**Who it is for**
- Small and medium moulding shops with 300 t injection moulding machines. They buy from our catalogue and a dealer fits it.
- Today an operator opens the guard for every part. That costs cycle time and puts hands near the mould.

**The product**
- A take-out robot that stands on the machine, lifts the moulding out of the open mould and lays it flat on a conveyor at the operator's side.

**Targets**
- Payload: 5 kg at the gripper's face.
- Vertical stroke: at least 1,000 mm, picking up 600 mm below the platen's top.
- Stroke toward the clamp: at least 650 mm.
- Set-down: anywhere up to 1,250 mm from the mould's centre, taught from a pendant.
- Take-out: mould held open 2.5 s at most.
- Parts up to 300 mm tall must pass over the machine's guard, which stands 150 mm above the platen.

**Limits**
- Height above the platen: 1,700 mm. Mass: 375 kg.
- Supply: 200 V single-phase, 2.5 kW at most; air at 0.49 MPa.
- Two shifts a day in dust and oil mist, without daily greasing.

**Must fit**
- Six M16 threads in the platen's top, three at 65 mm pitch in two rows 210 mm apart. Other machines differ, and the robot itself must stay the same.
- Euromap 67 machine interface.

**Safety**
- Two-channel stop; lockable isolation of power and air.
- The arm must not sink when power fails. A stop must not drop the part.

**Business**
- 400 a year. Works cost: €9,000 or less.
- We are a mid-sized automation builder with machining, sheet-metal, welding, painting and assembly. Regional suppliers offer castings, forgings, extrusions, rubber and plastic mouldings, printed parts, gears, springs, circuit boards and motion components.

## Design

**What the cycle asks**

The mould may stay open for 2.5 s. I plan 0.6 s down, 0.5 s forward, 0.4 s back and 0.6 s up, 2.1 s in all, which leaves 0.4 s to grip. The lift covers 924 mm in 0.6 s, so the wrist needs about 10 m/s² and 3 m/s. Everything that crosses the machine, with the load, I estimate at 74 kg. The part that moves toward the clamp is about 30 kg of that.

**Three straight axes over the machine**

The set-down point is taught, so the long moves need servo axes; air cylinders would stop only at set places. A six-axis arm with this reach would take too much of the €9,000. I choose a beam across the machine, a cantilever beam toward the clamp, and a vertical arm.

**An arm that fits under 1,700 mm**

A one-piece arm with just the 1,000 mm of stroke asked for must be about 1,200 mm long to stay in its guides at the bottom. Raised, it would stand about 1,930 mm above the platen. Two stages of 550 mm each stand 1,537 mm. A belt round the middle stage is clamped to the carriage and to the final stage, so the wrist moves twice as far as the drive.

**Getting over the guard**

During the traverse the upright gripper hangs 297 mm below its flip axis. At the planned travel height a 220 mm riser brings its lower end 179 mm above the platen; without the riser even the top of the stroke would leave it only 35 mm above, lower than the guard. The riser has two parts. A lower adapter is made for each machine's bolts, and a standard spacer takes the robot's foot. Both are welded boxes; filled solid they would weigh about 34 kg more and use up most of the 40 kg left under the mass limit.

**The traverse beam must resist twist**

With the arm fully out, 30 kg hangs 922 mm from the beam's centre and the 22 kg cantilever 485 mm, about 376 N·m. The beam is a 150 × 8 mm square steel tube. Over the 585 mm from the base to the carriage it twists 0.00012 rad, or 0.11 mm at the arm. An open section with the same walls has 1/236 of the torsional stiffness and would drop about 26 mm. A tapered welded base carries the tube.

Two size 25 rails lie 116 mm apart. The moment puts 376 / 0.116 / 2 = 1.6 kN on each block, against a rating of 26.5 kN. Their steel seats are welded on and then milled in line, because a welded tube is not straight enough for rails.

**Climbing a fixed belt**

A motor at the beam's end would need a belt loop of about 4 m with pulleys at both ends. Instead the motor rides on the carriage and its pulley climbs one open belt, 2.23 m long. The price is a heavier carriage. The lift works the same way with the same motor frame, reducer and rollers, which serves the cost aim.

| Axis | Motor, 5:1 reducer | Pulley | Rated / peak | Needed |
|---|---|---|---|---|
| Traverse | 2.39 N·m | 36 teeth | 396 / 1,189 N | 74 × 6.1 = 450 N |
| Kick | 1.27 N·m | 30 teeth | 253 / 758 N | 30 × 6.8 = 204 N |
| Lift | 2.39 N·m | 30 teeth | 475 / 1,427 N | 304 N to hold, about 600 N to start |

The lift's holding force is (5 + 2 × 13) × 9.81 N, because the doubling belt doubles the weight of final stage and load. The motor's 3.8 N·m brake holds 3.8 × 5 / 0.02387 = 796 N.

**A light cantilever**

The kick beam is extruded aluminium 6063, 120 × 172 mm, with a channel for the belt between its rails. Its section of about 4,270 mm² gives 13.7 kg; the same section in steel would weigh 40 kg, all carried by the carriage. Fully out, the arm's weight bends it about 0.05 mm. The rail face carries 2 mm of stock, and both seats are milled in one set-up. Two size 15 rails guide the carriage. Each arm stage runs on one such rail with two blocks.

**Turning the part flat**

The wrist needs only two positions, so air is enough. A 50 mm cylinder pulls a crank at a 19 mm lever through a bronze link: 0.49 MPa on the rod side gives 14.8 N·m after a tenth for friction. Held level, the load asks 5 × 9.81 × 0.145 = 7.1 N·m, and the tool adds about 1.5 N·m. A 40 mm bore with the same rod would give 8.8 N·m, which leaves almost nothing to bring the part level. Padded stop bolts end the flip 1 mm before the piston meets a cap.

Four 50 mm suction cups hold 4 × 96 N. At a friction of 0.5 that is 192 N on an upright part; lifting 5 kg at 10 m/s² asks 99 N.

**How the pieces are made at 400 a year**

- Frame: laser-cut, bent and sawn mild steel, welded and painted.
- Traverse carriage: sand-cast A356, with 1.5° draft and machined seats. Milled from solid, about 7 kg of part would start as a 32 kg block.
- Kick beam and arm stages: extrusions, sawn, milled where needed and drilled in jigs.
- Most belt clamps, stops and wrist parts: milled aluminium 6061.
- Dome and hood over the drives: vacuum-formed ABS with 3° draft. A one-sided forming tool suits this volume and the cost aim better than an injection mould.
- Belt rollers: turned to 42 mm, because the belt's cords take a back bend of 40 mm.

Motors, reducers, guides, belts, bearings, cylinder, valves, drives, pendant and cable chains are bought.

**Cables, air and stops**

The control box sits on the beam's inner end. Two trunk cables and an air hose run through a chain to a junction block and valves under the dome. Two smaller chains lead on to the kick carriage and the arm. Mains, pendant and machine plugs do not mate with one another's sockets. Both stop channels run to safety relays past the processors. A stop brakes the drives; 0.5 s later the contactors open and the lift brake sets. The vacuum stays on.

Without a pendant nobody could teach the set-down point, and the robot would have no stop button of its own. The one I choose has a stop button with four contacts: two for the robot's own channels and two for the machine's. Magnets hold it to the machine at the operator's side, where its 8 m cable reaches; the model shows it parked on the platen's top beside the riser, on a short cable.

The arm hangs on belts that can break, so people must be kept from under it while it moves. The dealer builds a fence with an interlocked gate at each machine; its line follows the conveyor there, so the model leaves it out. The gate's switch has two contacts, one in series with each channel of the machine's guard signal. An open gate therefore stops the robot through the second safety relay, and the arm is taught from outside the fence. The pendant must hang there whenever the robot runs, so that its stop button is within reach.

**Assembly and service**

The welded frame gets its rails, carriage and drive first. The kick axis is built on the bench, lowered on and located by a dowel and a diamond pin. The arm is fed into its guides from below, then the lift drive, chains, control box and cables follow. Four screws free the dome. The vacuum filter's tubes pass through the floor, so none holds the dome.

**Check against the brief**

- Payload 5 kg: met by calculation for a part whose centre lies at the cups' lips. Lifting it upright asks 99 × 0.13 = 12.9 N·m and the tool about 2 N·m, against 16.5 N·m from the cylinder's full bore, or 18.3 N·m without the tenth for friction, which here helps to hold. Deeper parts, and grip on oily ones, are to be tested; below a friction of 99/384 = 0.26 the part slips and needs a ledge or gripper under it.
- Vertical stroke: met, 1,100 mm against 1,000; the cups' middle reaches 693 mm below the platen's top, against 600.
- Stroke toward the clamp: met, 728 mm against 650.
- Set-down: reach met, 1,438 mm from the mould's centre against 1,250. The pendant is there; teaching with it is to be tested.
- Mould open 2.5 s: to be tested; the moves take 2.1 s.
- Guard: met, with 29 mm to spare at the planned travel height. A 300 mm part centred on the cups ends 145 + 150 = 295 mm below the axis, just above the gripper's end.
- Height: met, 1,537 of 1,700 mm. Mass: met, 335 of 375 kg by estimate.
- Supply: met, 2.2 of 2.5 kW at 200 V; the axes move in turn, and the lift needs most, 600 N × 1.5 m/s = 0.9 kW. The wrist is sized for air at 0.49 MPa.
- Platen and other machines: met by the adapter, here with six M16 bolts at 65 and 210 mm. Euromap 67: connector fitted, signals to be tested.
- Lockable isolation: met for power and air; main switch and shut-off valve take padlocks. Two-channel stop: to be tested; the pendant carries the stop button, and relays and wiring are provided.
- Arm holds without power: met at standstill by the brake, 796 N against 304 N. How far a falling arm runs on before it stops is to be tested.
- Part held at a stop: to be tested.
- Two shifts without daily greasing: to be tested; the guide blocks have wipers. Dust and oil mist: missed at the control box, whose fan draws air through open slots; it needs filters or a sealed, cooled box.
- Cost: not costed; the parts list must be priced against €9,000 before release. Shared drive parts, the short open belt and formed covers serve it.

A weak spot I do not accept:
- The brake acts through the belts, so a broken lift or doubling belt lets the arm fall. Before release, each stage must get a spring-applied clamp on its rail that closes at every stop; the final stage's sits on the middle stage, which needs room and an air hose for it. The model still lacks the clamps and their air hose.

Weak spots still open:
- A runaway traverse brings 120 J to the end buffers, which must be tested. Their capacity is to be worked out first, and larger ones fitted if it falls short.
- The gripper may pass the beam only upright, which depends on a switch and the controller. The lift must get a wired interlock.
- One narrow rail per stage may let the arm sway after a fast kick. If it does not settle within the 0.4 s for gripping, the stages need wider rails.
- The lift belt's two runs pass about 3 mm apart at the upper roller, which must move if they touch at speed.

design.py (build123d, millimetres) builds the pieces and their assembly, and ends with product, the parts list, where each made piece names the folder of its shop programs. Its other words: bodies: what moves as one, the first standing still; joins: how the copies of a body hold; joints: a tree, each at 0 in the pose drawn; stops: copies that meet at the end of a range; loops: pins that close a linkage; couples: gears, screws, belts and cables; cables: drawn only; order: each copy with the way it comes from, and how far; show: about six seconds of the product at work; stands: false if it is held, hung or bolted down; mounted: what a wall, door or bench holds; part_of: the larger machine; yearly: how many are made in a year; spec: the ratings, loads, sizes and flows of such a product; drives: what moves each axis; tools: tool points with their payload. Part 1 of 5:

FILE: design.py
"""Three-axis servo take-out robot for a 300 t injection moulding machine: traverse, kick, telescopic lift and an air wrist."""
import math
from contextlib import contextmanager
from functools import cache

from build123d import *


X, Y, Z = Vector(1, 0, 0), Vector(0, 1, 0), Vector(0, 0, 1)
CUT = Mode.SUBTRACT
UP_FROM = (Align.CENTER, Align.CENTER, Align.MIN)
DOWN_FROM = (Align.CENTER, Align.CENTER, Align.MAX)


def grid(us, vs):
    return [(u, v) for u in us for v in vs]


def square(half):
    return grid((-half, half), (-half, half))


def row(middle, pitch, count):
    return [middle + pitch * (k - (count - 1) / 2) for k in range(count)]


# ---- Datums: x runs along the traverse, y toward the clamp, z up from the lips of the cups; STANCE then turns the whole robot a quarter turn ----
STANCE = Rot(0, 0, 90)
PLATEN = Vector(1760, 0, 410)  # top of the fixed platen, over the mould's centre
RISER = PLATEN + X * 35  # under the middle of the riser
BEAM = Vector(0, 0, 860)  # underside of the traverse beam, at its free end
CARRIAGE = Vector(508, 0, 1060)  # top of the traverse blocks, under the drive pulley
KICK = Vector(635, 0, 1215)  # rail face of the kick beam, at the height of its belt
SLED = Vector(595, 322, KICK.Z)  # front of the kick carriage, behind the arm
MIDDLE = Vector(567, SLED.Y, 714)  # rail face of the middle stage, at its lower end
ARM = Vector(487, SLED.Y, 310)  # lower end of the final stage, on the wrist's axis
PIVOT = Vector(ARM.X, 341, 130)  # flip axis
BOX = Vector(2175, -317, 870)  # front of the control box, at its lower edge

TRAVERSE_RANGE, KICK_RANGE, FLIP_RANGE = (-165, 1335), (-128, 600), (0, 90)  # the arm passes the mould's centre by 62
STAGE_RANGE = (-134, 416)  # each of the two stages: 1100 at the wrist

# ---- Standard parts ----
PITCH = {3: 0.5, 4: 0.7, 5: 0.8, 6: 1, 8: 1.25, 10: 1.5, 12: 1.75, 16: 2}
CLEAR = {3: 3.4, 4: 4.5, 5: 5.5, 6: 6.6, 8: 9, 10: 11, 12: 13.5, 16: 18}
CAP_HEAD = {3: (5.5, 2.5), 4: (7, 3), 5: (8.5, 4), 6: (10, 5), 8: (13, 6), 10: (16, 8)}  # ISO 4762: diameter, key
BUTTON_HEAD = {3: (5.7, 1.65, 2), 4: (7.6, 2.2, 2.5), 5: (9.5, 2.75, 3), 6: (10.5, 3.3, 4)}  # ISO 7380: diameter, height, key
HEX_HEAD = {8: (13, 5.3), 12: (18, 7.5), 16: (24, 10)}  # ISO 4017: across flats, height
NUT = {4: (7, 3.2), 5: (8, 4.7), 8: (13, 6.8)}  # ISO 4032
SENSOR_PITCH, SENSOR_NUT, THIN_NUT, LOCK_NUT = 1, (13, 4), (10, 3.2), (10, 5.2, 7)  # M8 x 1 with ISO 4035; ISO 4035 M6; ISO 7040 M6
COUNTERBORE = {4: (8, 4.5), 5: (10, 5.5), 6: (11, 6.5)}
BEARING = {"6001": (12, 28, 8, 17.1), "6901": (12, 24, 6, 15.8), "608": (8, 22, 7, 12.5)}  # bore, outside, width, inner ring
RELIEF = {6: 1.5, 8: 2, 10: 2.5}
G18_D, G18_PITCH = 9.73, 0.907  # G1/8 air port
RAIL_PITCH, LEAD_IN, POST_D = 60, 0.5, 14
SEAT_FIT, PIN_FIT, BUSH_FIT = 0.01, 0.02, 0.04  # interference of a turning outer ring, of a p6 pin and of an s7 bush
GUIDE = {25: dict(w=23, h=22, waist=16.6, hole=7, head=11, sink=9, top=40, gap=5.5, wide=48, long=84, steel=58, holes=17.5, m=6, deep=8),
         15: dict(w=15, h=15, waist=11, hole=4.5, head=7.5, sink=5.3, top=28, gap=4.3, wide=34, long=61.4, steel=39.4, holes=13, m=4, deep=5)}
# HTD belts: back and land from the pitch line, the tooth's depth, root and tip, and the groove and the clamp's channel that take it
TOOTH = {5: dict(back=1.2, land=0.57, deep=2, root=3, tip=1.8, groove=3.3, channel=1.6)}
# Servo motors and their 5:1 planetary reducers by frame size
RATIO = 5
MOTOR = {80: dict(pilot=70, circle=90, m=6, shaft=19, out=32, body=78, rotor=42, stack=40, torque=2.39),
         60: dict(pilot=50, circle=70, m=5, shaft=14, out=26, body=70, rotor=31, stack=40, torque=1.27)}
MOTOR_FLANGE, BRAKE_L, ENCODER_L = 8, 40, 22
REDUCER = {80: dict(pilot=60, circle=70, m=6, body=68, adapter=25, collar=25, seat=17.5, shaft=20, key=6, end=6, bore=25),
           60: dict(pilot=40, circle=52, m=5, body=48, adapter=20, collar=17, seat=19, shaft=14, key=5, end=5, bore=21)}
PULLEY_FLANGE, PULLEY_PLAY, PULLEY_RECESS, END_WASHER_T, KEY_L = 1.5, 1, 9, 2.5, 16
SHOULDER = {12: (10, 12, 18, 8, 6), 8: (6, 11, 13, 5.5, 4)}  # shoulder screws: thread, its length, head, its height, key
BUFFER_STUD, SET_SCREW = 10, (5, 6)
WASHER = {6: (6.4, 12, 1.6), 10: (10.5, 20, 2), 12: (13, 24, 2.5), 16: (17, 30, 3)}  # ISO 7089
TOOTHED_WASHER = (4.3, 8, 0.5)  # DIN 6798 A


def pitch_radius(pitch, teeth):
    return pitch * teeth / (2 * math.pi)


def bolt_square(circle):
    return square(circle / 2 * math.cos(math.radians(45)))


# ---- Riser: an adapter on the platen and a spacer on that; x and y from its middle, or on the sole plate from the mould's centre ----
RISER_WALL, RISER_PLATE, RISER_VENT = 12, 25, 50
ADAPTER_L, ADAPTER_Y, SOLE_W, SOLE_T, HEAD_W = 360, 10, 260, 30, 230
CORE_L, CORE_W, CORE_H = 280, 140, 75
PLATEN_BOLTS = grid(row(0, 65, 3), row(ADAPTER_Y, 210, 2))
RIB_X, RIB_FOOT, RIB_HEAD = 99, 55, 30
SPACER_L, SPACER_W, SPACER_H, SPACER_INSET = 370, 186, 40, 2
SPACER_BOLTS = grid((-160, 160), (-50, 50))
SPACER_Z = SOLE_T + CORE_H + RISER_PLATE
FOOT_Z = SPACER_Z + 2 * RISER_PLATE + SPACER_H

# ---- Base: a tapered welded bracket; x from the riser's middle, z from its foot ----
BASE = RISER + Z * FOOT_Z
BASE_H, BASE_W, BASE_SIDE, BASE_WEB, BASE_TOP = BEAM.Z - BASE.Z, 140, 8, 6, 10
FOOT_X, FOOT_T = (-155, 125), 20
FOOT_BOLTS = grid((-132, 102), (-32, 32))
NOSE_X, TAIL_X, BACK_X = -800, 178, 70
BASE_OUTLINE = [(FOOT_X[0], 2), (FOOT_X[1], 2), (TAIL_X, BASE_H - BASE_TOP), (NOSE_X, BASE_H - BASE_TOP), (NOSE_X, 182, 30), (FOOT_X[0], 82, 30)]
BELLY_LINE = [(NOSE_X + 6, BASE_H - BASE_TOP), (NOSE_X + 6, 187), (-105, 81), (-105, FOOT_T)]
REGULATOR_AT, REGULATOR_HOLES = (-200, 150), (-20, 20)
CLIP_HOLES, CLIP_D, CLIP_REACH, CLIP_FOOT = grid((-595, -305, 60), (193,)), 28, 22, 7

# ---- Traverse beam; x from its free end, z from its underside ----
BEAM_SIZE, BEAM_WALL, BEAM_R, BEAM_X = 150, 8, 12, (3, 2130)
SEAT_W, SEAT_H, SEAT_Y, SEAT_SHOULDER, SEAT_STOCK = 30, 10, 58, (6, 3), 15  # milled from 30 x 15 flat, with a shoulder for the rail
AREA_DOG, AREA_DOG_AT = (520, 8, 20), (660, 27)  # under the area switch while the arm is clear of the machine
TRAVERSE_RAIL_L, TRAVERSE_RAIL_X, TRAVERSE_RAIL_HOLES = 2040, 1060, 34
SEAT_L = TRAVERSE_RAIL_L / 2
BOX_HOLE_Z, BOX_HOLE_X, SPARE_HOLE_X = (28, 98), (2045, 2110), (22, 87)  # the control box can go on either end
END_PLATE_T, END_PLATE_W, END_PLATE_Z, END_BUFFER_Z = 12, 148, (-15, 234), 212
CAP_T, CAP_W, CAP_TOP, CAP_FLANGE, CAP_HOLES = 2, 158, 178, 36, grid((22,), (-22, 22))
TRAY_X, TRAY_Y, TRAY_T, TRAY_DROP, TRAY_LIP = (158, 990), (-305, -30), 3, 18, 15
TRAY_ARM_X, TRAY_ARM_Y, TRAY_ARM_W, TRAY_ARM_T, TRAY_ARM_HOLES, TRAY_HOLES = (200, 900), -198, 40, 8, (22, 48), (-186, -110)
TRAVERSE_PITCH, TRAVERSE_TEETH, TRAVERSE_BELT_W, TRAVERSE_BELT_Y = 5, 36, 30, 2
ANCHOR_X, ANCHOR_L, ANCHOR_T, TRAVERSE_GROOVES, ANCHOR_HOLES = (155, 2080), 60, 17.5, 13, grid((-20, 20), (-23.5, 23.5))
STOP_BLOCK_H, STOP_BLOCK_NOSE, TENSION_BLOCK_H, JACK_Y, JACK_Z = 30, 10, 20, (-12, 12), 10
OUTER_BUFFERS = [(ANCHOR_L / 2 + STOP_BLOCK_NOSE, y - TRAVERSE_BELT_Y, 17) for y in (-14, 14)]
TAIL_L, TAIL_T, TAIL_PLAY, TAIL_SCREWS = 28, 8, 10, grid((-44,), (-23.5, 23.5))  # holds the sliding anchor down
FRAME_EARTH = (-45, -7)  # on the end plate
BOX_BRACKET_T, BOX_BRACKET_Z, BOX_BRACKET_Y = 8, (8, 118), (-130, -185)

# ---- Traverse carriage; x from the drive pulley, z from the top of the blocks ----
DECK_X, DECK_W, DECK_T, CAST_DRAFT, CAST_R = (-108, 247), 220, 23, 1.5, 2.5
SKIRT_X, SKIRT_T, SKIRT_H = (-73, 217), 16, 85
SADDLE_X, SADDLE_Y, SADDLE_W, SADDLE_TOP = (127, 247), 97, 26, 69
LUG_L, LUG_W, LUG_H = 22, 46, 26  # meets the outer buffers
TRAVERSE_BLOCKS = grid((-38, 172), (-SEAT_Y, SEAT_Y))
WINDOW_X, WINDOW_Y = (-79, 79), (-34, 31)
DRIVE_PLATE_T, DRIVE_PLATE_Y, DRIVE_Z, DRIVE_FOOT_H, DRIVE_FOOT_X = 12, -21, 84, 18, (-99, -87, 87, 99)
ROLLER_W, ROLLER_GAP, ROLLER_D = 34, 6, 42  # the belts' high-flex cords take a back bend of 40
AXLE_D, AXLE_L, AXLE_STEP, AXLE_FLANGE, AXLE_FLATS, AXLE_STUD = 11.99, 33.8, 15.5, 22, 19, 11
TRAVERSE_R = pitch_radius(TRAVERSE_PITCH, TRAVERSE_TEETH)
ROLLER_R = ROLLER_D / 2 + TOOTH[TRAVERSE_PITCH]["back"]
TRAVERSE_BELT_Z = BEAM.Z + BEAM_SIZE + ANCHOR_T - CARRIAGE.Z  # the belt's back
TRAVERSE_ROLLERS = [(side * (TRAVERSE_R + ROLLER_R), TRAVERSE_BELT_Z + ROLLER_D / 2) for side in (1, -1)]
AREA_SWITCH = (100, AREA_DOG_AT[1])
FLOOR_Z, FLOOR_T, FLOOR_POSTS = 36, 4, [(-92, -97), (-92, -55), (55, -55), (55, -97), (105, -97)]
FLOOR_HOLE, FLOOR_FLANGE_Y = ((48, 136), (-262, -213), 15), (-215, -62)
VALVE_AT, EJECTOR_AT, JUNCTION_AT, FILTER_AT, IO_BOARD_AT = (195, -215), (265, -170), (147, -150), (-166, -12), (-88, -164)
VALVE_HOLES, EJECTOR_HOLES, JUNCTION_HOLES, FILTER_HOLES = ((-42, 0), (42, 0)), ((0, -44), (0, 44)), ((-89, 0), (89, 0)), ((0, -19), (0, 19))
FLOOR_UNITS = {"Valve manifold": ((96, 56, 45), VALVE_HOLES), "Ejector": ((20, 100, 45), EJECTOR_HOLES), "Junction block": ((190, 60, 32), JUNCTION_HOLES), "Vacuum filter": ((22, 50, 52), FILTER_HOLES)}
# On the junction block: where each keyed plug or gland stands, and its diameter
JUNCTION_PLUGS = {**{f"{axis} {lead}": (x + dx, 14, d) for axis, x in zip(("Traverse", "Kick", "Lift"), row(0, 56, 3)) for lead, dx, d in (("motor", -14, 20), ("encoder", 14, 16))},
                  "power trunk": (-68, -15, 24), "signal trunk": (-36, -15, 22), "valve board": (20, -15, 16), "area switch": (52, -15, 14)}
JUNCTION_PLUG_H, TUBE_Y, TUBE_X, TUBE_HOLE = 22, row(FILTER_AT[1], 16, 2), -124, 10  # the filter's tubes pass under the dome's rim
IO_BOARD, IO_BOARD_HOLES, BOARD_POST, BOARD_T = (70, 120), grid((-30, 30), (-55, 55)), 10, 1.6
IO_PLUGS = dict(zip(("flip up", "flip down", "kick home", "arm up", "ejector", "valves", "trunk"), grid(row(0, 13, 4), (48,)) + grid((-22, -2, 20), (-46,))))
HANGER_X, HANGER_HOLES = (-100, -22), grid((-34,), (-262, -228))

# ---- Dome; as the carriage ----
DOME_X, DOME_Y, DOME_RIM, DOME_CREASE, DOME_TOP = (-143, 307), (-278, 24), 41, 140, 266
DOME_WALL, DOME_DRAFT, DOME_R, DOME_CORNER, DOME_SCREW_Z, DOME_SCREW_Y = 2.5, 3, 14, 42, 57, (-195, -85)
PANEL_T, GLUE_LINE, PANEL_NOTCH = 3, 0.1, (84, 252, 245)

# ---- Kick beam; x from its rail face, z from its belt ----
KICK_Y, KICK_W, KICK_H, CHANNEL_D, CHANNEL_H = (-110, 1080), 120, 172, 29, 96
KICK_OUTLINE = [(0, -KICK_H / 2), (KICK_W, -KICK_H / 2), (KICK_W, 40), (92, KICK_H / 2), (0, KICK_H / 2), (0, CHANNEL_H / 2), (CHANNEL_D, CHANNEL_H / 2), (CHANNEL_D, -CHANNEL_H / 2), (0, -CHANNEL_H / 2)]
KICK_VOID = [(10, -78), (103, -78), (115, -66), (115, 38), (98, 66), (86, 70), (78, 80), (10, 80), (10, 54), (37, 54), (37, -54), (10, -54)]
KICK_WEB, KICK_PAD, KICK_FLOOR, KICK_ROOF = 8, 10, 8, 6
KICK_SEAT_STOCK = 2  # extruded on the rail face, and milled off
KICK_RAIL_Z, KICK_RAIL_L, KICK_RAIL_Y, KICK_RAIL_HOLES = 69, 960, 595, 16
ROOT_BOLTS, ROOT_DOWELS, ROOT_ACCESS = grid((48, 74), (-SADDLE_Y, SADDLE_Y)), grid((96,), (-SADDLE_Y, SADDLE_Y)), 21
PIN_SEAT, DIAMOND_SHANK, DIAMOND_HEAD = 16, 10, 8  # the beam shuts in the diamond pin's shank
KICK_CABLE_HOLES, KICK_CABLE_D = [(60, 465), (60, 505)], 30
TIP_T, TIP_HOLES = 8, [(6, -55), (6, 55), (113, -78), (89, 78)]
KICK_PITCH, KICK_TEETH, KICK_BELT_W, KICK_BELT_X, KICK_PULLEY_Y = 5, 30, 25, 2, (-75, 1005)
KICK_R = pitch_radius(KICK_PITCH, KICK_TEETH)
KICK_PLATE_T, KICK_POST, KICK_POSTS = 10, 51, grid((-24, 24), (-38, 38))
IDLER_PLATE_T, IDLER_PLATE_Y, IDLER_SCREWS, IDLER_GAP, SLOT_W, SLOT_PLAY = 10, (-50, 55), grid((-34, 38), (-36, 36)), 4, 7, 4
BELT_PLAY = 6  # the lift and doubling belts are tensioned in slots, by more than a tooth
KICK_STOP, KICK_STOP_Y, KICK_STOP_HOLES = (49, 34, 34), (70, 932), grid((-9, 9), (-11, 11))
IDLER_COVER_Y, IDLER_COVER_H, IDLER_COVER_T = (914, 1078), 92, 2
IDLER_COVER_SLOTS, IDLER_COVER_HOLES = [(1056, -14), (1030, -24)], grid((1046, 1068), (34,))

# ---- Kick carriage; y from the arm, z from the kick belt ----
SLED_T, SLED_Y, SLED_Z, SLED_STEP = 12, (-78, 143), (-100, 262), (40, 150)
KICK_BLOCKS = grid((-35, 98), (-KICK_RAIL_Z, KICK_RAIL_Z))
LIFT_BLOCK_Z = (-45, 95)
CLAMP_L, CLAMP_GROOVES, CLAMP_HOLES = 40, 9, (-13, 13)
KICK_CLAMP_Y, KICK_CLAMP_T, KICK_CLAMP_W, KICK_CLAMP_Z, KICK_COVER_T = -57, 40, 51, (-6, 8), 8
KICK_COVER_SCREWS, CLAMP_ACCESS = grid((-21, 21), CLAMP_HOLES), 9  # the inner pair is reached through the beam's floor
LIFT_PITCH, LIFT_TEETH, LIFT_BELT_W, LIFT_BELT_X, LIFT_BELT_Y = 5, 30, 30, -87, 35  # y: the belt's back
LIFT_R = pitch_radius(LIFT_PITCH, LIFT_TEETH)
LIFT_ROLLERS = [(LIFT_BELT_Y + ROLLER_D / 2, z) for z in (14, 115)]
LIFT_PULLEY = (93, 164)
LIFT_POST, LIFT_POSTS = 52, grid((59, 124), (61, 221))
LIFT_STOP_Y, LIFT_STOP_W, LIFT_STOP_Z, LIFT_STOP_GUSSET, LIFT_STOP_HOLES, LIFT_BUFFER_X = -66, 24, (20, 50), (58, 20, 90), (30, 66, 82), -75
SLED_CABLE_HOLE = (92, 103, 52, 20, 7)  # y, z, length, width, corners
KICK_SENSOR, LIFT_SENSOR, LIFT_SENSOR_HOLES = (62, -35), (31, -62), (-15, 15)
CHAIN_POST, CHAIN_POSTS, WING_CABLE_HOLE = 122, grid((108,), (-43, -7)), (108, -80)
HOOD_NOTCH = (120, (-92, 4))  # behind the wing: the hood slides off past the posts and cables
HOOD_X, HOOD_Y, HOOD_Z, HOOD_WALL, HOOD_R, HOOD_SCREWS = (-116, SLED_T - 0.5), (54, SLED_Y[1]), (-104, 268), 2.5, 10, (-60, 60, 240)
HOOD_CROWN = 0.1  # a formed sheet is thickest where it first meets the tool
HANGER_T, HANGER_SCREWS = 4, grid((78, 108), (232,))

# ---- Telescopic arm; z from the lower end of each stage ----
STAGE_W, MIDDLE_T, MIDDLE_L, MIDDLE_WALL, MIDDLE_VOID = 40, 35, 770, 7, 18
STAGE_PULLEY_Z, STAGE_FORK = (35, 735), 70
MIDDLE_RAIL_L, MIDDLE_RAIL_HOLES, ARM_BLOCK_Z = 760, 13, (105, 205)
DOUBLING_PITCH, DOUBLING_TEETH, DOUBLING_BELT_W, DOUBLING_CLAMP_T, SHIM_T = 5, 36, 15, 7.5, 0.5
DOUBLING_BACK = pitch_radius(DOUBLING_PITCH, DOUBLING_TEETH) + TOOTH[DOUBLING_PITCH]["back"]
FIXED_CLAMP_Z, FIXED_BRACKET_T, MOVING_CLAMP_Z, MOVING_BRACKET_T, MOVING_BRACKET_HOLES = 44, 10, 649, 8, (-22, 22)
MOVING_BRACKET_L, BELT_ENDS, JACK_LUG = 60, (20, -25), 8  # a clamp for each end of the doubling belt
LIFT_ANCHOR_T, LIFT_LEG, LIFT_LEG_Z, LIFT_COVER_T, LIFT_GROOVES = 10, (48, 12, 42), (25, 775), 4, 8  # the upper leg stands above the stage, to clear the rollers
LIFT_CLAMP_HOLES, GUARD_T, GUARD_Z = grid((-20, 20), (8, 34)), 2.5, (-32, 42)
ANCHOR_SCREW_Y, STRIKER_T, STRIKER_H, STRIKER_Z, LIFT_JACK_Y = 13.5, 24, 40, (65, 725), -11  # z: the faces that meet the buffers
ANCHOR_SCREWS, DOG_SCREWS, TENSIONER_SCREWS = grid((-ANCHOR_SCREW_Y, ANCHOR_SCREW_Y), (685, 755)), grid((-ANCHOR_SCREW_Y,), (15, 57)), grid((ANCHOR_SCREW_Y,), (35, 57))
ARM_X, ARM_L, ARM_RAIL_L, ARM_RAIL_HOLES = (-39, 17), 790, 785, 13
ARM_VOIDS = [(-35, -18, 16), (-12, 8, 9)]  # cable way and core: from x, to x, half width
STRIP_W, STRIP_T, STRIP_PLAY, STRIP_Z = 22, 2, 0.5, (35, 615)
SLOT_END_Z, SLOT_END_HOLES, TIE_MOUNT, TIE_MOUNT_Z = (2, 34), grid((-5, 5), (24,)), (10, 22, 7), 135
ARM_END_HOLES, ARM_CABLE_HOLES, ARM_CABLE_D, ARM_FOOT_HOLES = grid((-11, 11), (-13, 13)), (95, 450), 25, grid((0,), (520, 620))

# ---- Wrist and tool; from the flip axis ----
WRIST_PLATE_T, WRIST_PLATE_W = 12, 66
CYLINDER_BORE, CYLINDER_STROKE, CYLINDER_W, CYLINDER_L, CYLINDER_HOLES, CYLINDER_PORTS, ROD_D, ROD_OUT = 50, 40, 65.5, 85, square(23.25), (8.2, 76.8), 16, 8  # ISO 21287
CRANK, LINK_L, LINK_W, LINK_T, PIN_D, PIVOT_D, EYE_PLAY = 19, 40, 16, 8, 8, 10, 0.03
PIVOT_PIN_D = PIVOT_D - 0.02  # f7, to run in the pressed bushes
PISTON_GAP = CYLINDER_STROKE / 2 - CRANK  # the stop bolts end the flip before the piston meets a cap
FORK_D, FORK_L, FORK_PIN, FORK_SLOT, FORK_STUD = 20, 23, 15, 8.2, 15
YOKE_W, YOKE_CHEEK, YOKE_T, YOKE_R, BUSH = 74, 8, 14, 16, (16, 10, 22, 3)  # bush: outside, length, flange, its thickness
YOKE_TOP = ARM.Z - WRIST_PLATE_T - CYLINDER_L - PIVOT.Z
CRANK_T, CRANK_X, CRANK_Y, CRANK_SCREWS = 21.8, 4.1, (-34, 12), (-27, -13)
FLIP_PLATE, FLIP_PLATE_Y, TOOL_SCREWS = (80, 90, 12), -30, grid((-20, 20), (-60, 0))
STOP_BOLT, STOP_BOLT_X, STOP_BOLT_Y, LEVEL_LEDGE, UPRIGHT_LEDGE = (6, 16, 6, 3), (YOKE_W - YOKE_CHEEK) / 2, -44, -4, 31  # bolt: thread, length, head, pad
TOOL_BLOCK_T, TOOL_PLATE_T, TOOL_PLATE_Y, TOOL_W = 20, 6, (-72, 15), 156
TOOL_FACE = -CRANK - FLIP_PLATE[2]
TOOL_Z = TOOL_FACE - TOOL_BLOCK_T - TOOL_PLATE_T  # top of the bars
BAR_X, BAR_Y, BAR_W, BAR_H, BAR_SCREWS, TIE_Y, TIE_W, CUP_Y = 68, (-297, 10), 20, 15, (-62, -5), (-145, -282), 30, (-90, -200)
STEM_D, STEM_L, STEM_FLATS, MANIFOLD_HOLES = 18, 26, (16, 8), (-24, 24)
CUP_D, CUP_H = 50, 32

# ---- Control box; x from its front, z from its lower edge ----
BOX_D, BOX_W, BOX_H, BOX_T, BOX_R, BOX_FLANGE, BOX_FLOOR_Z = 286, 450, 335, 1.5, 10, 32, 8
LID_SCREWS, LID_LIP, LID_PINS = grid((-203, 203), row(BOX_H / 2, 140, 3)), 22, grid((-12,), (-150, 150))  # the lid hangs on the pins
CHASSIS_X, CHASSIS_T, CHASSIS_Z, DOUBLER_T = 21.5, 4, (62, 325), 8
CHASSIS_SCREWS, SIDE_VENTS = grid((-150, 85), (92, 316)), grid((232,), row(262, 11, 9))
TRUNK_SOCKET, PENDANT_SOCKET = (18, 34), (-174, 37)
MACHINE_SOCKET, MAINS_SOCKET, MAIN_SWITCH_AT, MAIN_SWITCH_HOLES = (115, 45), (235, 42), (235, 120), square(18)  # x and z, in the wall toward the beam
# No plug mates with another's socket. Rectangular: hood, contact block, screws from the middle. Round: thread, bore, nut across flats
RECTANGULAR = {"Trunk": dict(hood=(72, 40, 48), insert=(64, 28), screws=42), "Machine": dict(hood=(82, 56, 60), insert=(72, 44), screws=47)}  # the machine's: Euromap 67
ROUND = {"Mains": dict(thread=28, bore=22, nut=34), "Pendant": dict(thread=20, bore=15, nut=24)}
FAN_AT, FAN_HOLES, RESISTOR_AT, RESISTOR_HOLES = (150, 110), square(35.75), (150, -40), ((0, -57), (0, 57))
EARTH_STUDS, LID_EARTH = {"mains": (230, 130), "frame": (50, 180)}, (-45, 90)  # in the floor, and in the lid
# Units on the chassis: width, height over the ears, depth, and where they sit (y, z)
UNITS = {"Servo drive 750 W": ((60, 168, 170), [(178, 234), (112, 234)]), "Servo drive 400 W": ((40, 168, 170), [(56, 234)]),
         "Power supply": ((38, 150, 97), [(-180, 240)]), "Breaker": ((36, 80, 70), [(-170, 106)]), "Noise filter": ((56, 80, 45), [(-112, 106)]),
         "Contactor": ((45, 78, 78), [(-48, 106), (6, 106)]), "Terminal block": ((70, 70, 40), [(90, 106)]), "Safety relay": ((23, 80, 115), [(145, 106), (175, 106)])}
EAR, RESISTOR_SIZE, ARM_UP_SIZE, DISTRIBUTOR_SIZE = 6, (40, 126, 20), (40, 18, 26), (58, 20, 22)
MAIN_BOARD, MAIN_BOARD_AT, MAIN_BOARD_HOLES = (170, 150), (-62, 243), grid((-79, 0, 79), (-69, 69))
MAIN_PLUGS = dict(zip(("supply", "safety", "pendant", "drive 1", "drive 2", "drive 3", "brake", "machine in", "machine out", "contactor 1", "contactor 2", "trunk", "fan"),
                      grid((-75,), (51, 22, -8)) + grid((74,), (46, 16, -14, -38)) + grid((-52, -15, 10, 22, 46, 70), (-60,))))

# ---- Cable chains: pitch, height, width; first hinge, its heading, the inside of the loop; links in all and before the loop ----
BIG_LINK, SMALL_LINK = (65, 34, 80), (42, 30, 48)
LINK_PLATE, LINK_PIN, LOOP_HINGES, CHAIN_FOOT, CHAIN_BASE, CHAIN_END_L, CHAIN_END_HOLE = 3, 8, 5, 3, 5, 50, 35
CHAINS = {"Traverse chain": dict(size=BIG_LINK, start=Vector(935, -245, 862), heading=-X, inward=Z, links=18, straight=11, fixed="frame", moving="carriage"),
          "Kick chain": dict(size=SMALL_LINK, start=Vector(695, 595, 1319), heading=Y, inward=Z, links=17, straight=4, fixed="carriage", moving="kick carriage"),
          "Lift chain": dict(size=SMALL_LINK, start=Vector(392, 438, 1200), heading=Z, inward=-Y, links=22, straight=5, fixed="kick carriage", moving="arm")}
WING_T, WING_CABLE_D, GROMMET_BORE = 2.5, 25, {10: 6, 25: 20, 30: 24}


def chain_angles(name, travel):
    """Each hinge's bend when the moving end has gone so far along the first run's heading."""
    chain = CHAINS[name]
    first = chain["straight"] + travel / (2 * chain["size"][0])
    return [180 / LOOP_HINGES * max(0, min(k + 1, first + LOOP_HINGES) - max(k, first)) for k in range(chain["links"])]


@cache
def chain_planes(name):
    """A plane at each link's rear hinge, x along it and y into the loop; the last one is the moving end's."""
    chain, turn, planes = CHAINS[name], 0, []
    point = chain["start"]
    for bend in chain_angles(name, 0) + [0]:
        turn += math.radians(bend)
        heading = chain["heading"] * math.cos(turn) + chain["inward"] * math.sin(turn)
        planes.append(Plane(point, heading, chain["heading"].cross(chain["inward"])))
        point += heading * chain["size"][0]
    return planes


def chain_screws(name, end, rise=0):
    """Where the two screws of the fixed (0) or moving (-1) end meet its seat."""
    _, height, width = CHAINS[name]["size"]
    along = CHAIN_END_HOLE if end else -CHAIN_END_HOLE
    return [chain_planes(name)[end].from_local_coords((along, rise - height / 2 - CHAIN_FOOT, side * (width / 2 - 13))) for side in (-1, 1)]


# ---- Features ----
def block(xs, ys, zs, mode=Mode.ADD):
    """A box between two values on each axis."""
    with Locations((sum(xs) / 2, sum(ys) / 2, sum(zs) / 2)):
        Box(abs(xs[1] - xs[0]), abs(ys[1] - ys[0]), abs(zs[1] - zs[0]), mode=mode)


def about(middle, size):
    return (middle - size / 2, middle + size / 2)


def outline(plane, corners):
    """A sketch through corners (u, v) or (u, v, radius)."""
    with BuildSketch() as sketch:
        Polygon(*[corner[:2] for corner in corners], align=None)
        for corner in corners:
            if len(corner) > 2:
                fillet(sketch.vertices().sort_by_distance((*corner[:2], 0))[0], corner[2])
    return plane * sketch.sketch


def rounded(us, vs, radius):
    return [(us[0], vs[0], radius), (us[1], vs[0], radius), (us[1], vs[1], radius), (us[0], vs[1], radius)]


def bent(points, thickness, radius):
    """The corners of a bent sheet: one face runs through the points, the metal lies to its left."""
    points = [Vector(p) for p in points]
    ways = [(b - a).normalized() for a, b in zip(points, points[1:])]
    near, far = [], []
    for point, a, b in zip(points, ways[:1] + ways, ways + ways[-1:]):
        other, turn = point + Z.cross(a + b) * (thickness / (1 + a.dot(b))), a.cross(b).Z
        radii = [(), ()] if abs(turn) < 1e-6 else [(radius + thickness,), (radius,)][::1 if turn > 0 else -1]
        near.append((point.X, point.Y, *radii[0]))
        far.append((other.X, other.Y, *radii[1]))
    return near + far[::-1]


def prism(axis, span, corners, mode=Mode.ADD):
    """An outline across the axis, extruded between two values on it."""
    plane = Plane.YZ if axis is X else Plane.XZ if axis is Y else Plane.XY
    extrude(Pos(axis * span[0]) * outline(plane, corners), amount=span[1] - span[0], dir=axis, mode=mode)


def spots(axis, level, pattern):
    """A pattern across the axis, as points at that level."""
    return [Vector(level, u, v) if axis is X else Vector(u, level, v) if axis is Y else Vector(u, v, level) for u, v in pattern]


def holes(points, way, diameter, depth):
    with Locations(*[Plane(point, z_dir=way) for point in points]):
        Cylinder(diameter / 2, depth, align=UP_FROM, mode=CUT)


def tapped(points, way, size, depth, pitch=None):
    """Blind threads, with the tap drill's run beyond them."""
    pitch = pitch or PITCH[size]
    holes(points, way, size, depth)
    holes(points, way, round(size - pitch + 0.01, 1), depth + math.ceil(3 * pitch))


def reamed(points, way, diameter, depth):
    """H7 holes for a pin or a pilot, with a lead-in."""
    holes(points, way, diameter, depth)
    with Locations(*[Plane(point, z_dir=way) for point in points]):
        Cone(diameter / 2 + LEAD_IN, diameter / 2, LEAD_IN, align=UP_FROM, mode=CUT)


def counterbored(points, way, size, depth):
    holes(points, way, CLEAR[size], depth)
    holes(points, way, *COUNTERBORE[size])


def slots(points, way, along, width, play, depth):
    with BuildSketch(*[Plane(point, along, way) for point in points]) as sketch:
        SlotCenterToCenter(play, width)
    extrude(sketch.sketch, amount=depth, dir=way, mode=CUT)


def turned(profile, mode=Mode.ADD):
    """Corners (radius, z), revolved about z."""
    revolve(outline(Plane.XZ, profile), Axis.Z, mode=mode)


def stud(size, tip):
    """Corners of a threaded stud that stands on z = 0: chamfer at the tip, relief at the shoulder."""
    way, core, pitch = math.copysign(1, tip), size / 2 - 0.7 * PITCH[size], PITCH[size]
    return [(0, tip), (core, tip), (size / 2, tip - way * 0.7 * pitch), (size / 2, way * RELIEF[size]), (core, way * RELIEF[size]), (core, 0)]


def hexagon(across, levels, mode=Mode.ADD):
    with BuildSketch(Plane.XY.offset(levels[0])) as sketch:
        RegularPolygon(across / 2, 6, major_radius=False)
    extrude(sketch.sketch, amount=levels[1] - levels[0], dir=Z, mode=mode)


def spanner_flats(across, levels):
    for side in (-1, 1):
        block((side * across / 2, side * across), (-across, across), levels, CUT)


def belt_seat(plane, pitch, width, length, grooves):
    """A channel along the plane's x that squeezes the belt's web, with grooves for its teeth."""
    tooth = TOOTH[pitch]
    web = tooth["channel"]
    with Locations(plane):
        Box(length, width + 0.1, web, align=DOWN_FROM, mode=CUT)
    centres = [plane.from_local_coords((u, 0, 0)) for u in row(0, pitch, grooves)]
    slots(centres, -plane.z_dir, plane.y_dir, tooth["groove"], width, web + tooth["deep"] + 0.2)


def clamp_screws(width):
    """The four screws of a 5M belt clamp: along and across the belt."""
    return grid(CLAMP_HOLES, about(0, width + 11))


def block_screws(size, centres):
    return [(u + a, v + b) for u, v in centres for a, b in square(GUIDE[size]["holes"])]


def shifted(pattern, by):
    return [(u + by[0], v + by[1]) for u, v in pattern]


def ears(name):
    (_, height, _), seats = UNITS[name]
    return [(y, z + dz) for y, z in seats for dz in about(0, height - 2 * EAR)]


# ---- Riser and base ----
def make_sole_plate():
    with BuildPart() as plate:
        prism(Z, (0, SOLE_T), rounded(about(0, ADAPTER_L), about(ADAPTER_Y, SOLE_W), 8))
        holes(spots(Z, 0, PLATEN_BOLTS), Z, CLEAR[16], SOLE_T)
    return plate.part


def riser_wall(length, height):
    with BuildPart() as wall:
        Box(length, RISER_WALL, height, align=UP_FROM)
    return wall.part


def make_adapter_side():
    return riser_wall(CORE_L, CORE_H)


def make_adapter_end():
    return riser_wall(CORE_W - 2 * RISER_WALL, CORE_H)


def make_adapter_rib():
    with BuildPart() as rib:
        prism(X, about(0, RISER_WALL), [(0, 0), (RIB_FOOT, 0), (RIB_HEAD, CORE_H), (0, CORE_H)])
    return rib.part


def make_head_plate():
    with BuildPart() as plate:
        prism(Z, (0, RISER_PLATE), rounded(about(0, ADAPTER_L), about(ADAPTER_Y, HEAD_W), 8))
        holes(spots(Z, 0, SPACER_BOLTS), Z, CLEAR[12], RISER_PLATE)
        Hole(RISER_VENT / 2)
    return plate.part


def spacer_plate(pattern, thread):
    with BuildPart() as plate:
        prism(Z, (0, RISER_PLATE), rounded(about(0, SPACER_L), about(0, SPACER_W), 4))
        holes(spots(Z, 0, pattern), Z, thread, RISER_PLATE)
        Hole(RISER_VENT / 2)
    return plate.part


def make_spacer_bottom():
    return spacer_plate(SPACER_BOLTS, 12)


def make_spacer_top():
    return spacer_plate(FOOT_BOLTS, 16)


def make_spacer_side():
    return riser_wall(SPACER_L - 2 * SPACER_INSET, SPACER_H)


def make_spacer_end():
    return riser_wall(SPACER_W - 2 * SPACER_INSET - 2 * RISER_WALL, SPACER_H)


def make_foot_plate():
    with BuildPart() as plate:
        block(FOOT_X, about(0, BASE_W - 2 * BASE_SIDE), (0, FOOT_T))
        holes(spots(Z, 0, FOOT_BOLTS), Z, CLEAR[16], FOOT_T)
        Hole(RISER_VENT / 2)
    return plate.part


def make_base_front():
    with BuildPart() as side:
        prism(Y, (0, BASE_SIDE), BASE_OUTLINE)
    return side.part


def make_base_rear():
    with BuildPart() as side:
        prism(Y, (0, BASE_SIDE), BASE_OUTLINE)
        holes(spots(Y, 0, CLIP_HOLES + shifted(grid(REGULATOR_HOLES, (0,)), REGULATOR_AT)), Y, 5, BASE_SIDE)
        slots([(NOSE_X + 75, 0, 200)], Y, X, 14, 40, BASE_SIDE)
    return side.part


def make_base_belly():
    with BuildPart() as belly:
        prism(Y, about(0, BASE_W - 2 * BASE_SIDE), bent(BELLY_LINE, BASE_WEB, 8))
    return belly.part


def make_base_back():
    with BuildPart() as back:
        block((0, BASE_WEB), about(0, BASE_W - 2 * BASE_SIDE), (FOOT_T, BASE_H - BASE_TOP))
    return back.part


def make_base_top():
    with BuildPart() as top:
        prism(Z, (0, BASE_TOP), rounded((NOSE_X - 2, TAIL_X + 2), about(0, BASE_W + 4), 3))
    return top.part


# ---- Traverse beam ----
def make_traverse_beam():
    with BuildPart() as beam:
        with BuildSketch(Plane.YZ.offset(BEAM_X[0])):
            with Locations((0, BEAM_SIZE / 2)):
                RectangleRounded(BEAM_SIZE, BEAM_SIZE, BEAM_R)
                RectangleRounded(BEAM_SIZE - 2 * BEAM_WALL, BEAM_SIZE - 2 * BEAM_WALL, BEAM_R - BEAM_WALL, mode=CUT)
        extrude(amount=BEAM_X[1] - BEAM_X[0])
        holes(spots(Y, -BEAM_SIZE / 2, grid(BOX_HOLE_X + SPARE_HOLE_X, BOX_HOLE_Z) + grid(TRAY_ARM_X, TRAY_ARM_HOLES)), Y, 8, BEAM_WALL)
        holes(spots(Z, BEAM_SIZE, CAP_HOLES + shifted(ANCHOR_HOLES, (ANCHOR_X[0], TRAVERSE_BELT_Y)) + shifted(TAIL_SCREWS, (ANCHOR_X[1], TRAVERSE_BELT_Y))), -Z, 6, BEAM_WALL)
        holes(spots(Z, 0, CAP_HOLES), Z, 6, BEAM_WALL)
    return beam.part


def make_rail_seat():
    """y from the rail's centre line; both faces that the rail touches are milled on the welded beam."""
    (wide, high), side = SEAT_SHOULDER, -GUIDE[25]["w"] / 2
    with BuildPart() as seat:
        block(about(0, SEAT_L), (side - wide, side - wide + SEAT_W), (0, SEAT_H))
        block(about(0, SEAT_L), (side - wide, side), (0, SEAT_H + high))
        with GridLocations(RAIL_PITCH, 1, TRAVERSE_RAIL_HOLES // 2, 1):
            Hole(GUIDE[25]["m"] / 2)
    return seat.part


def make_area_dog():
    with BuildPart() as dog:
        Box(*AREA_DOG, align=UP_FROM)
    return dog.part


def make_end_plate():
    low, top = END_PLATE_Z
    half = END_PLATE_W / 2
    with BuildPart() as plate:
        prism(X, (0, END_PLATE_T), [(-half, low, 6), (half, low, 6), (half, top - 30, 6), (half - 30, top, 6), (30 - half, top, 6), (-half, top - 30, 6)])
        holes([(0, 0, END_BUFFER_Z)], X, 8, END_PLATE_T)
        holes(spots(X, 0, [FRAME_EARTH]), X, 4, END_PLATE_T)
        holes([(0, TRAVERSE_BELT_Y + y, BEAM_SIZE + ANCHOR_T + JACK_Z) for y in JACK_Y], X, CLEAR[8], END_PLATE_T)
    return plate.part


def make_end_cap():
    front, half, tongue = BEAM_X[0] - CAP_T, CAP_W / 2, 45
    with BuildPart() as cap:
        prism(Y, (-tongue, tongue), bent([(CAP_FLANGE, CAP_TOP + CAP_T), (front - 2, CAP_TOP + CAP_T), (front - 2, -CAP_T), (CAP_FLANGE, -CAP_T)], CAP_T, 2))
        prism(X, (front - 2, front), [(-half, 2, 4), (half, 2, 4), (half, CAP_TOP - 24, 6), (half - 22, CAP_TOP - 2), (22 - half, CAP_TOP - 2), (-half, CAP_TOP - 24, 6)])
        holes(spots(Z, -CAP_T, CAP_HOLES), Z, CLEAR[6], CAP_TOP + 2 * CAP_T)
    return cap.part


def sleeve(outside, bore, length):
    with BuildPart() as part:
        Cylinder(outside / 2, length, align=UP_FROM)
        chamfer(part.edges().filter_by(GeomType.CIRCLE), 0.4)
        Hole(bore / 2)
    return part.part


def make_cap_post():
    return sleeve(POST_D, CLEAR[6], CAP_TOP - BEAM_SIZE)


def make_tray_arm():
    side = -BEAM_SIZE / 2
    with BuildPart() as arm:
        prism(X, about(0, TRAY_ARM_W), bent([(TRAY_ARM_Y, -TRAY_DROP), (side, -TRAY_DROP), (side, TRAY_ARM_HOLES[1] + 14)], TRAY_ARM_T, 10))
        holes(spots(Y, side, grid((0,), TRAY_ARM_HOLES)), -Y, CLEAR[8], TRAY_ARM_T)
        holes(spots(Z, -TRAY_DROP, grid((0,), TRAY_HOLES)), Z, 6, TRAY_ARM_T)
    return arm.part


def make_chain_tray():
    (outer, inner), top = TRAY_Y, -TRAY_DROP
    with BuildPart() as tray:
        prism(X, TRAY_X, bent([(inner, top), (outer, top), (outer, top - TRAY_LIP)], TRAY_T, TRAY_T))
        holes(spots(Z, top, grid(TRAY_ARM_X, TRAY_HOLES)), -Z, CLEAR[6], TRAY_T)
        holes([p - BEAM for p in chain_screws("Traverse chain", 0)], -Z, CLEAR[5], TRAY_T)
    return tray.part


def traverse_clamp(hole):
    with BuildPart() as clamp:
        Box(ANCHOR_L, ANCHOR_L, ANCHOR_T, align=DOWN_FROM)
        belt_seat(Plane.XY, TRAVERSE_PITCH, TRAVERSE_BELT_W, ANCHOR_L, TRAVERSE_GROOVES)
        holes(spots(Z, 0, ANCHOR_HOLES), -Z, hole, ANCHOR_T)
    return clamp.part


def make_fixed_anchor():
    return traverse_clamp(CLEAR[6])


def make_sliding_anchor():
    with BuildPart() as anchor:
        add(traverse_clamp(6))
        block((-ANCHOR_L / 2 - TAIL_L, -ANCHOR_L / 2), about(0, ANCHOR_L), (-ANCHOR_T, TAIL_T - ANCHOR_T))
        slots(spots(Z, -ANCHOR_T, TAIL_SCREWS), Z, X, SLOT_W, TAIL_PLAY, TAIL_T)
    return anchor.part


def make_stop_block():
    with BuildPart() as stop:
        block((-ANCHOR_L / 2, ANCHOR_L / 2 + STOP_BLOCK_NOSE), about(0, ANCHOR_L), (0, STOP_BLOCK_H))
        counterbored(spots(Z, STOP_BLOCK_H, ANCHOR_HOLES), -Z, 6, STOP_BLOCK_H)
        tapped(OUTER_BUFFERS, -X, 6, 12)
    return stop.part


def make_tension_block():
    with BuildPart() as tension:
        Box(ANCHOR_L, ANCHOR_L, TENSION_BLOCK_H, align=UP_FROM)
        counterbored(spots(Z, TENSION_BLOCK_H, ANCHOR_HOLES), -Z, 6, TENSION_BLOCK_H)
        tapped([(ANCHOR_L / 2, y, JACK_Z) for y in JACK_Y], -X, 8, 24)
    return tension.part


def make_box_bracket():
    side, corner = -BEAM_SIZE / 2, BOX.X - BOX_HOLE_X[1]
    with BuildPart() as bracket:
        prism(Z, BOX_BRACKET_Z, bent([(corner, BOX_BRACKET_Y[1] - 22), (corner, side), (BOX_HOLE_X[0] - BOX_HOLE_X[1] - 18, side)], BOX_BRACKET_T, 10))
        holes([(x - BOX_HOLE_X[1], side, z) for x, z in grid(BOX_HOLE_X, BOX_HOLE_Z)], -Y, CLEAR[8], BOX_BRACKET_T)
        holes(spots(X, corner, grid(BOX_BRACKET_Y, BOX_HOLE_Z)), -X, CLEAR[8], BOX_BRACKET_T)
    return bracket.part


# ---- Traverse carriage ----
def drafted(xs, ys, start, height):
    """A cast boss that narrows away from the level it starts at."""
    extrude(outline(Plane.XY.offset(start), rounded(xs, ys, 6)), amount=abs(height), dir=Z * math.copysign(1, height), taper=CAST_DRAFT)


def carriage_casting(stock=0):
    """The carriage with so much stock on its seats; the mould parts at the blocks' seats."""
    with BuildPart() as casting:
        drafted(DECK_X, about(0, DECK_W), 0, DECK_T + stock)
        for side in (-1, 1):
            drafted(SKIRT_X, about(side * (DECK_W - SKIRT_T) / 2, SKIRT_T), 0, -SKIRT_H)
            drafted((SADDLE_X[0], SADDLE_X[1] - 1), about(side * (SADDLE_Y - 1), SADDLE_W), DECK_T, SADDLE_TOP - DECK_T + stock)
            if stock:
                root, deck = side * (SADDLE_Y - 1 - SADDLE_W / 2), DECK_T + stock
                prism(X, (SADDLE_X[0] + 7, SADDLE_X[1] - 8), [(root - side * 4, deck), (root, deck, CAST_R), (root + side * 0.3, deck + 4), (root + side * 4, deck + 4), (root + side * 4, deck - 2), (root - side * 4, deck - 2)])
            root = side * (DECK_W / 2 - SKIRT_T)
            prism(X, (SKIRT_X[0] + 7, SKIRT_X[1] - 7), [(root - side * 4, 0), (root, 0, CAST_R), (root + side * 0.2, -4), (root + side * 4, -4), (root + side * 4, 2), (root - side * 4, 2)])
        drafted((DECK_X[0], DECK_X[0] + LUG_L), about(0, LUG_W), 0, -LUG_H)
        for y in (-SEAT_Y, SEAT_Y) if stock else ():
            drafted((DECK_X[0] + 10, DECK_X[1] - 10), about(y, GUIDE[25]["wide"] + 4), 0, -stock)
            fillet([edge for edge in casting.edges(Select.LAST) if abs(edge.center().Z) < 1e-6], CAST_R)
    return casting.part


def make_traverse_carriage():
    with BuildPart() as carriage:
        add(carriage_casting())
        prism(Z, (0, DECK_T), rounded(WINDOW_X, WINDOW_Y, 8), CUT)
        holes(spots(Z, 0, block_screws(25, TRAVERSE_BLOCKS)), Z, CLEAR[6], DECK_T)
        tapped(spots(Z, DECK_T, FLOOR_POSTS), -Z, 6, 15)
        holes(spots(Z, 0, grid(DRIVE_FOOT_X, (DRIVE_PLATE_Y - DRIVE_PLATE_T / 2,))), Z, 6, DECK_T)
        holes(spots(Z, 0, [AREA_SWITCH]), Z, 8, DECK_T)
        tapped(spots(Z, SADDLE_TOP, shifted(ROOT_BOLTS, (SADDLE_X[0], 0))), -Z, 10, 24)
        for point, diameter in zip(spots(Z, SADDLE_TOP, shifted(ROOT_DOWELS, (SADDLE_X[0], 0))), (PIN_D, DIAMOND_SHANK)):
            reamed([point], -Z, diameter, PIN_SEAT)
    return carriage.part


def make_traverse_drive_plate():
    foot, seat, tongue, low = DRIVE_FOOT_X[-1] + 7, DECK_T + DRIVE_FOOT_H, 68, TRAVERSE_ROLLERS[0][1] - 15
    half = [(tongue, low, 8), (tongue, DECK_T), (foot, DECK_T), (foot, seat), (tongue + 8, seat, 6), (40, DRIVE_Z + 42, 20)]
    with BuildPart() as plate:
        prism(Y, (-DRIVE_PLATE_T, 0), half + [(-x, *rest) for x, *rest in half[::-1]])
        reamed([(0, -DRIVE_PLATE_T, DRIVE_Z)], Y, REDUCER[80]["pilot"], DRIVE_PLATE_T)
        holes(spots(Y, 0, shifted(bolt_square(REDUCER[80]["circle"]), (0, DRIVE_Z))), -Y, CLEAR[6], DRIVE_PLATE_T)
        holes(spots(Y, 0, TRAVERSE_ROLLERS), -Y, 10, DRIVE_PLATE_T)
        holes(spots(Z, seat, grid(DRIVE_FOOT_X, (-DRIVE_PLATE_T / 2,))), -Z, CLEAR[6], DRIVE_FOOT_H)
    return plate.part


def make_belt_roller():
    _, outside, width, _ = BEARING["6001"]
    r, seat, shoulder, second = ROLLER_D / 2, (outside - SEAT_FIT) / 2, outside / 2 - 2, ROLLER_W - ROLLER_GAP - width
    with BuildPart() as part:
        turned([(seat + 0.5, 0), (r - 0.5, 0), (r, 0.5), (r, ROLLER_W - 0.5), (r - 0.5, ROLLER_W), (seat + 0.5, ROLLER_W), (seat, ROLLER_W - 0.5),
                (seat, second), (shoulder, second), (shoulder, width), (seat, width), (seat, 0.5)])
    return part.part


def make_roller_axle():
    flange, journal = ROLLER_GAP - 1, AXLE_D / 2
    with BuildPart() as axle:
        turned([*stud(10, -AXLE_STUD), (AXLE_FLANGE / 2, 0), (AXLE_FLANGE / 2, flange), (AXLE_STEP / 2, flange), (AXLE_STEP / 2, ROLLER_GAP), (journal, ROLLER_GAP),
                (journal, AXLE_L - LEAD_IN), (journal - LEAD_IN, AXLE_L), (0, AXLE_L)])
        spanner_flats(AXLE_FLATS, (0, flange))
        tapped([(0, 0, AXLE_L)], -Z, 5, 12)
    return axle.part


def make_floor_post():
    return sleeve(POST_D, CLEAR[6], FLOOR_Z - DECK_T)


def dome_wall(side, z, inset):
    """x of the dome's left (0) or right (1) wall, so far inside its skin."""
    draft = math.radians(DOME_DRAFT)
    return DOME_X[side] + (-1 if side else 1) * ((z - DOME_RIM) * math.tan(draft) + inset / math.cos(draft))


def dome_screws(inset):
    """The dome's four screws: a point so far inside its skin, and the way out."""
    draft = math.radians(DOME_DRAFT)
    ways = [Vector(-math.cos(draft), 0, math.sin(draft)), Vector(math.cos(draft), 0, math.sin(draft))]
    return [(Vector(dome_wall(side, DOME_SCREW_Z, 0), y, DOME_SCREW_Z) - ways[side] * inset, ways[side]) for side in (0, 1) for y in DOME_SCREW_Y]

def make_dome_floor():
    top, rim = FLOOR_Z + FLOOR_T, DOME_SCREW_Z + 11
    line = [(dome_wall(side, z, DOME_WALL), z) for side, z in ((0, rim), (0, FLOOR_Z), (1, FLOOR_Z), (1, rim))]
    left, right, back, ear = line[1][0] + 9, line[2][0] - 9, DOME_Y[0] + 7, FILTER_AT[0] - 16
    with BuildPart() as floor:
        prism(Y, FLOOR_FLANGE_Y, bent(line, FLOOR_T, FLOOR_T))
        prism(Z, (FLOOR_Z, top), [(left, back, 12), (right - DOME_CORNER, back), (right, back + DOME_CORNER), (right, DOME_Y[1] - 4, 5), (left, DOME_Y[1] - 4),
                                  (ear, DOME_Y[1] - 4, 5), (ear, FLOOR_FLANGE_Y[1] + 14, 5), (left, FLOOR_FLANGE_Y[1] + 14, 3)])
        prism(Z, (FLOOR_Z, top), [(DECK_X[0] - 4, DOME_Y[1]), (DECK_X[0] - 4, WINDOW_Y[0] - 6, 5), (SADDLE_X[0] - 6, WINDOW_Y[0] - 6, 5), (SADDLE_X[0] - 6, -DECK_W / 2 - 5, 5),
                                  (SADDLE_X[1] + 6, -DECK_W / 2 - 5, 5), (SADDLE_X[1] + 6, DOME_Y[1])], CUT)
        prism(Z, (FLOOR_Z, top), rounded(*FLOOR_HOLE), CUT)
        holes(spots(Z, top, FLOOR_POSTS), -Z, CLEAR[6], FLOOR_T)
        holes(spots(Z, top, HANGER_HOLES), -Z, CLEAR[5], FLOOR_T)
        holes(spots(Z, top, grid((FILTER_AT[0], TUBE_X), TUBE_Y)), -Z, TUBE_HOLE, FLOOR_T)
        holes(spots(Z, top, FLOOR_UNIT_HOLES), -Z, 4, FLOOR_T)
        holes(spots(Z, top, shifted(IO_BOARD_HOLES, IO_BOARD_AT)), -Z, 3, FLOOR_T)
        for point, way in dome_screws(DOME_WALL - 1):
            holes([point], -way, 4, FLOOR_T + 2)
    return floor.part


FLOOR_UNIT_HOLES = shifted(VALVE_HOLES, VALVE_AT) + shifted(EJECTOR_HOLES, EJECTOR_AT) + shifted(JUNCTION_HOLES, JUNCTION_AT) + shifted(FILTER_HOLES, FILTER_AT)


def make_chain_hanger():
    seats = [p - CARRIAGE for p in chain_screws("Traverse chain", -1)]
    with BuildPart() as hanger:
        block(HANGER_X, about(CHAINS["Traverse chain"]["start"].Y, BIG_LINK[2]), (seats[0].Z, FLOOR_Z))
        holes(spots(Z, FLOOR_Z, HANGER_HOLES + [(p.X, p.Y) for p in seats]), -Z, 5, FLOOR_Z - seats[0].Z)
    return hanger.part


@cache
def dome_form(inset, front=DOME_Y[1], bottom=DOME_RIM):
    """The dome as a solid, so far inside its skin: leaning walls up to a crease, a crowned back, and one corner taken off."""
    lean, low, far = math.tan(math.radians(DOME_DRAFT)), DOME_RIM - 60, DOME_Y[1] + 120
    back = lambda z: DOME_Y[0] + (z - DOME_RIM) * lean
    with BuildSketch(Plane.YZ) as side_view:
        with BuildLine():
            Polyline((-30, DOME_TOP), (far, DOME_TOP), (far, low), (back(low), low), (back(DOME_CREASE), DOME_CREASE))
            TangentArc((-30, DOME_TOP), (back(DOME_CREASE), DOME_CREASE), tangent=(-1, 0))
        make_face()
        if inset:
            offset(amount=-inset, kind=Kind.INTERSECTION)
    with BuildSketch(Plane.XZ) as rear_view:
        crease, top = DOME_CREASE + 15, DOME_TOP + 30
        Polygon((dome_wall(0, low, 0), low), (dome_wall(1, low, 0), low), (dome_wall(1, top, 0), top), (dome_wall(0, crease, 0) + 32, top), (dome_wall(0, crease, 0), crease), align=None)
        if inset:
            offset(amount=-inset, kind=Kind.INTERSECTION)
    out = Vector(1, -1, 0.1).normalized()
    with BuildPart() as form:
        extrude(side_view.sketch, amount=400, both=True)
        extrude(rear_view.sketch, amount=400, both=True, mode=Mode.INTERSECT)
        split(bisect_by=Plane(Vector(DOME_X[1] - DOME_CORNER, DOME_Y[0], DOME_RIM) - out * inset, z_dir=out), keep=Keep.BOTTOM)
        corners = [e for e in form.edges() if e.center().Z > low + 10 and e.center().Y < far - 10 and (e.bounding_box().size.X < 100 or e.center().Z < DOME_CREASE + 10)]
        fillet(corners, DOME_R - inset)
        block((-400, 400), (-400, front), (bottom, 400), Mode.INTERSECT)
    return form.part


def make_dome():
    with BuildPart() as dome:
        add(dome_form(0))
        add(dome_form(DOME_WALL, DOME_Y[1] + 5, DOME_RIM - 5), mode=CUT)
        for point, way in dome_screws(-1):
            holes([point], -way, 5, DOME_WALL + 2)
    return dome.part


def make_dome_panel():
    with BuildPart() as panel:
        extrude(Pos(Y * GLUE_LINE) * dome_form(0).faces().sort_by(Axis.Y)[-1], amount=PANEL_T, dir=Y)
        prism(Y, about(DOME_Y[1], 4 * PANEL_T), rounded(PANEL_NOTCH[:2], (0, PANEL_NOTCH[2]), 4), CUT)
    return panel.part


# ---- Kick beam ----
KICK_RAIL_SCREWS = grid(row(KICK_RAIL_Y, RAIL_PITCH, KICK_RAIL_HOLES), (-KICK_RAIL_Z, KICK_RAIL_Z))
KICK_DRIVE_SCREWS, IDLER_PLATE_SCREWS = shifted(KICK_POSTS, (KICK_PULLEY_Y[0], 0)), shifted(IDLER_SCREWS, (KICK_PULLEY_Y[1], 0))
KICK_STOP_SCREWS = [shifted(KICK_STOP_HOLES, (y, 0)) for y in KICK_STOP_Y]


def make_kick_beam():
    with BuildPart() as beam:
        prism(Y, KICK_Y, KICK_OUTLINE)
        prism(Y, KICK_Y, KICK_VOID, CUT)
        holes(spots(X, 0, KICK_RAIL_SCREWS), X, 4, KICK_PAD)
        holes(spots(X, CHANNEL_D, KICK_DRIVE_SCREWS + IDLER_PLATE_SCREWS), X, 6, KICK_WEB)
        holes(spots(X, CHANNEL_D, sum(KICK_STOP_SCREWS, [])), X, 5, KICK_WEB)
        holes(spots(Z, -KICK_H / 2, shifted(KICK_COVER_SCREWS[2:], (KICK_BELT_X, SLED.Y + KICK_CLAMP_Y))), Z, CLAMP_ACCESS, (KICK_H - CHANNEL_H) / 2)
        holes([(CHANNEL_D, KICK_PULLEY_Y[1], 0)], X, 20, KICK_WEB)
        holes(spots(Z, -KICK_H / 2, ROOT_BOLTS), Z, CLEAR[10], KICK_FLOOR)
        reamed(spots(Z, -KICK_H / 2, ROOT_DOWELS), Z, PIN_D + EYE_PLAY, KICK_FLOOR)
        holes(spots(Z, KICK_H / 2, ROOT_BOLTS), -Z, ROOT_ACCESS, 20)
        holes(spots(Z, KICK_H / 2, KICK_CABLE_HOLES), -Z, KICK_CABLE_D, KICK_ROOF)
        holes([p - KICK for p in chain_screws("Kick chain", 0)], -Z, 5, KICK_ROOF)
        tapped(spots(Y, KICK_Y[1], TIP_HOLES), -Y, 5, 12)
    return beam.part


def make_tip_plate():
    half = KICK_H / 2 + 2
    with BuildPart() as plate:
        prism(Y, (0, TIP_T), [(-16, -half, 3), (KICK_W + 4, -half, 3), (KICK_W + 4, 42, 6), (96, half + 2, 6), (14, half + 2, 6), (-16, half - 10, 6)])
        holes(spots(Y, 0, TIP_HOLES + [(CHANNEL_D - IDLER_PLATE_T / 2, 0)]), Y, CLEAR[5], TIP_T)
    return plate.part


def make_kick_drive_plate():
    with BuildPart() as plate:
        prism(X, (-KICK_PLATE_T, 0), rounded(about(0, 66), about(0, 94), 8))
        reamed([(-KICK_PLATE_T, 0, 0)], X, REDUCER[60]["pilot"], KICK_PLATE_T)
        holes(spots(X, 0, bolt_square(REDUCER[60]["circle"])), -X, CLEAR[5], KICK_PLATE_T)
        holes(spots(X, 0, KICK_POSTS), -X, CLEAR[6], KICK_PLATE_T)
    return plate.part


def make_kick_post():
    return sleeve(POST_D, CLEAR[6], KICK_POST)
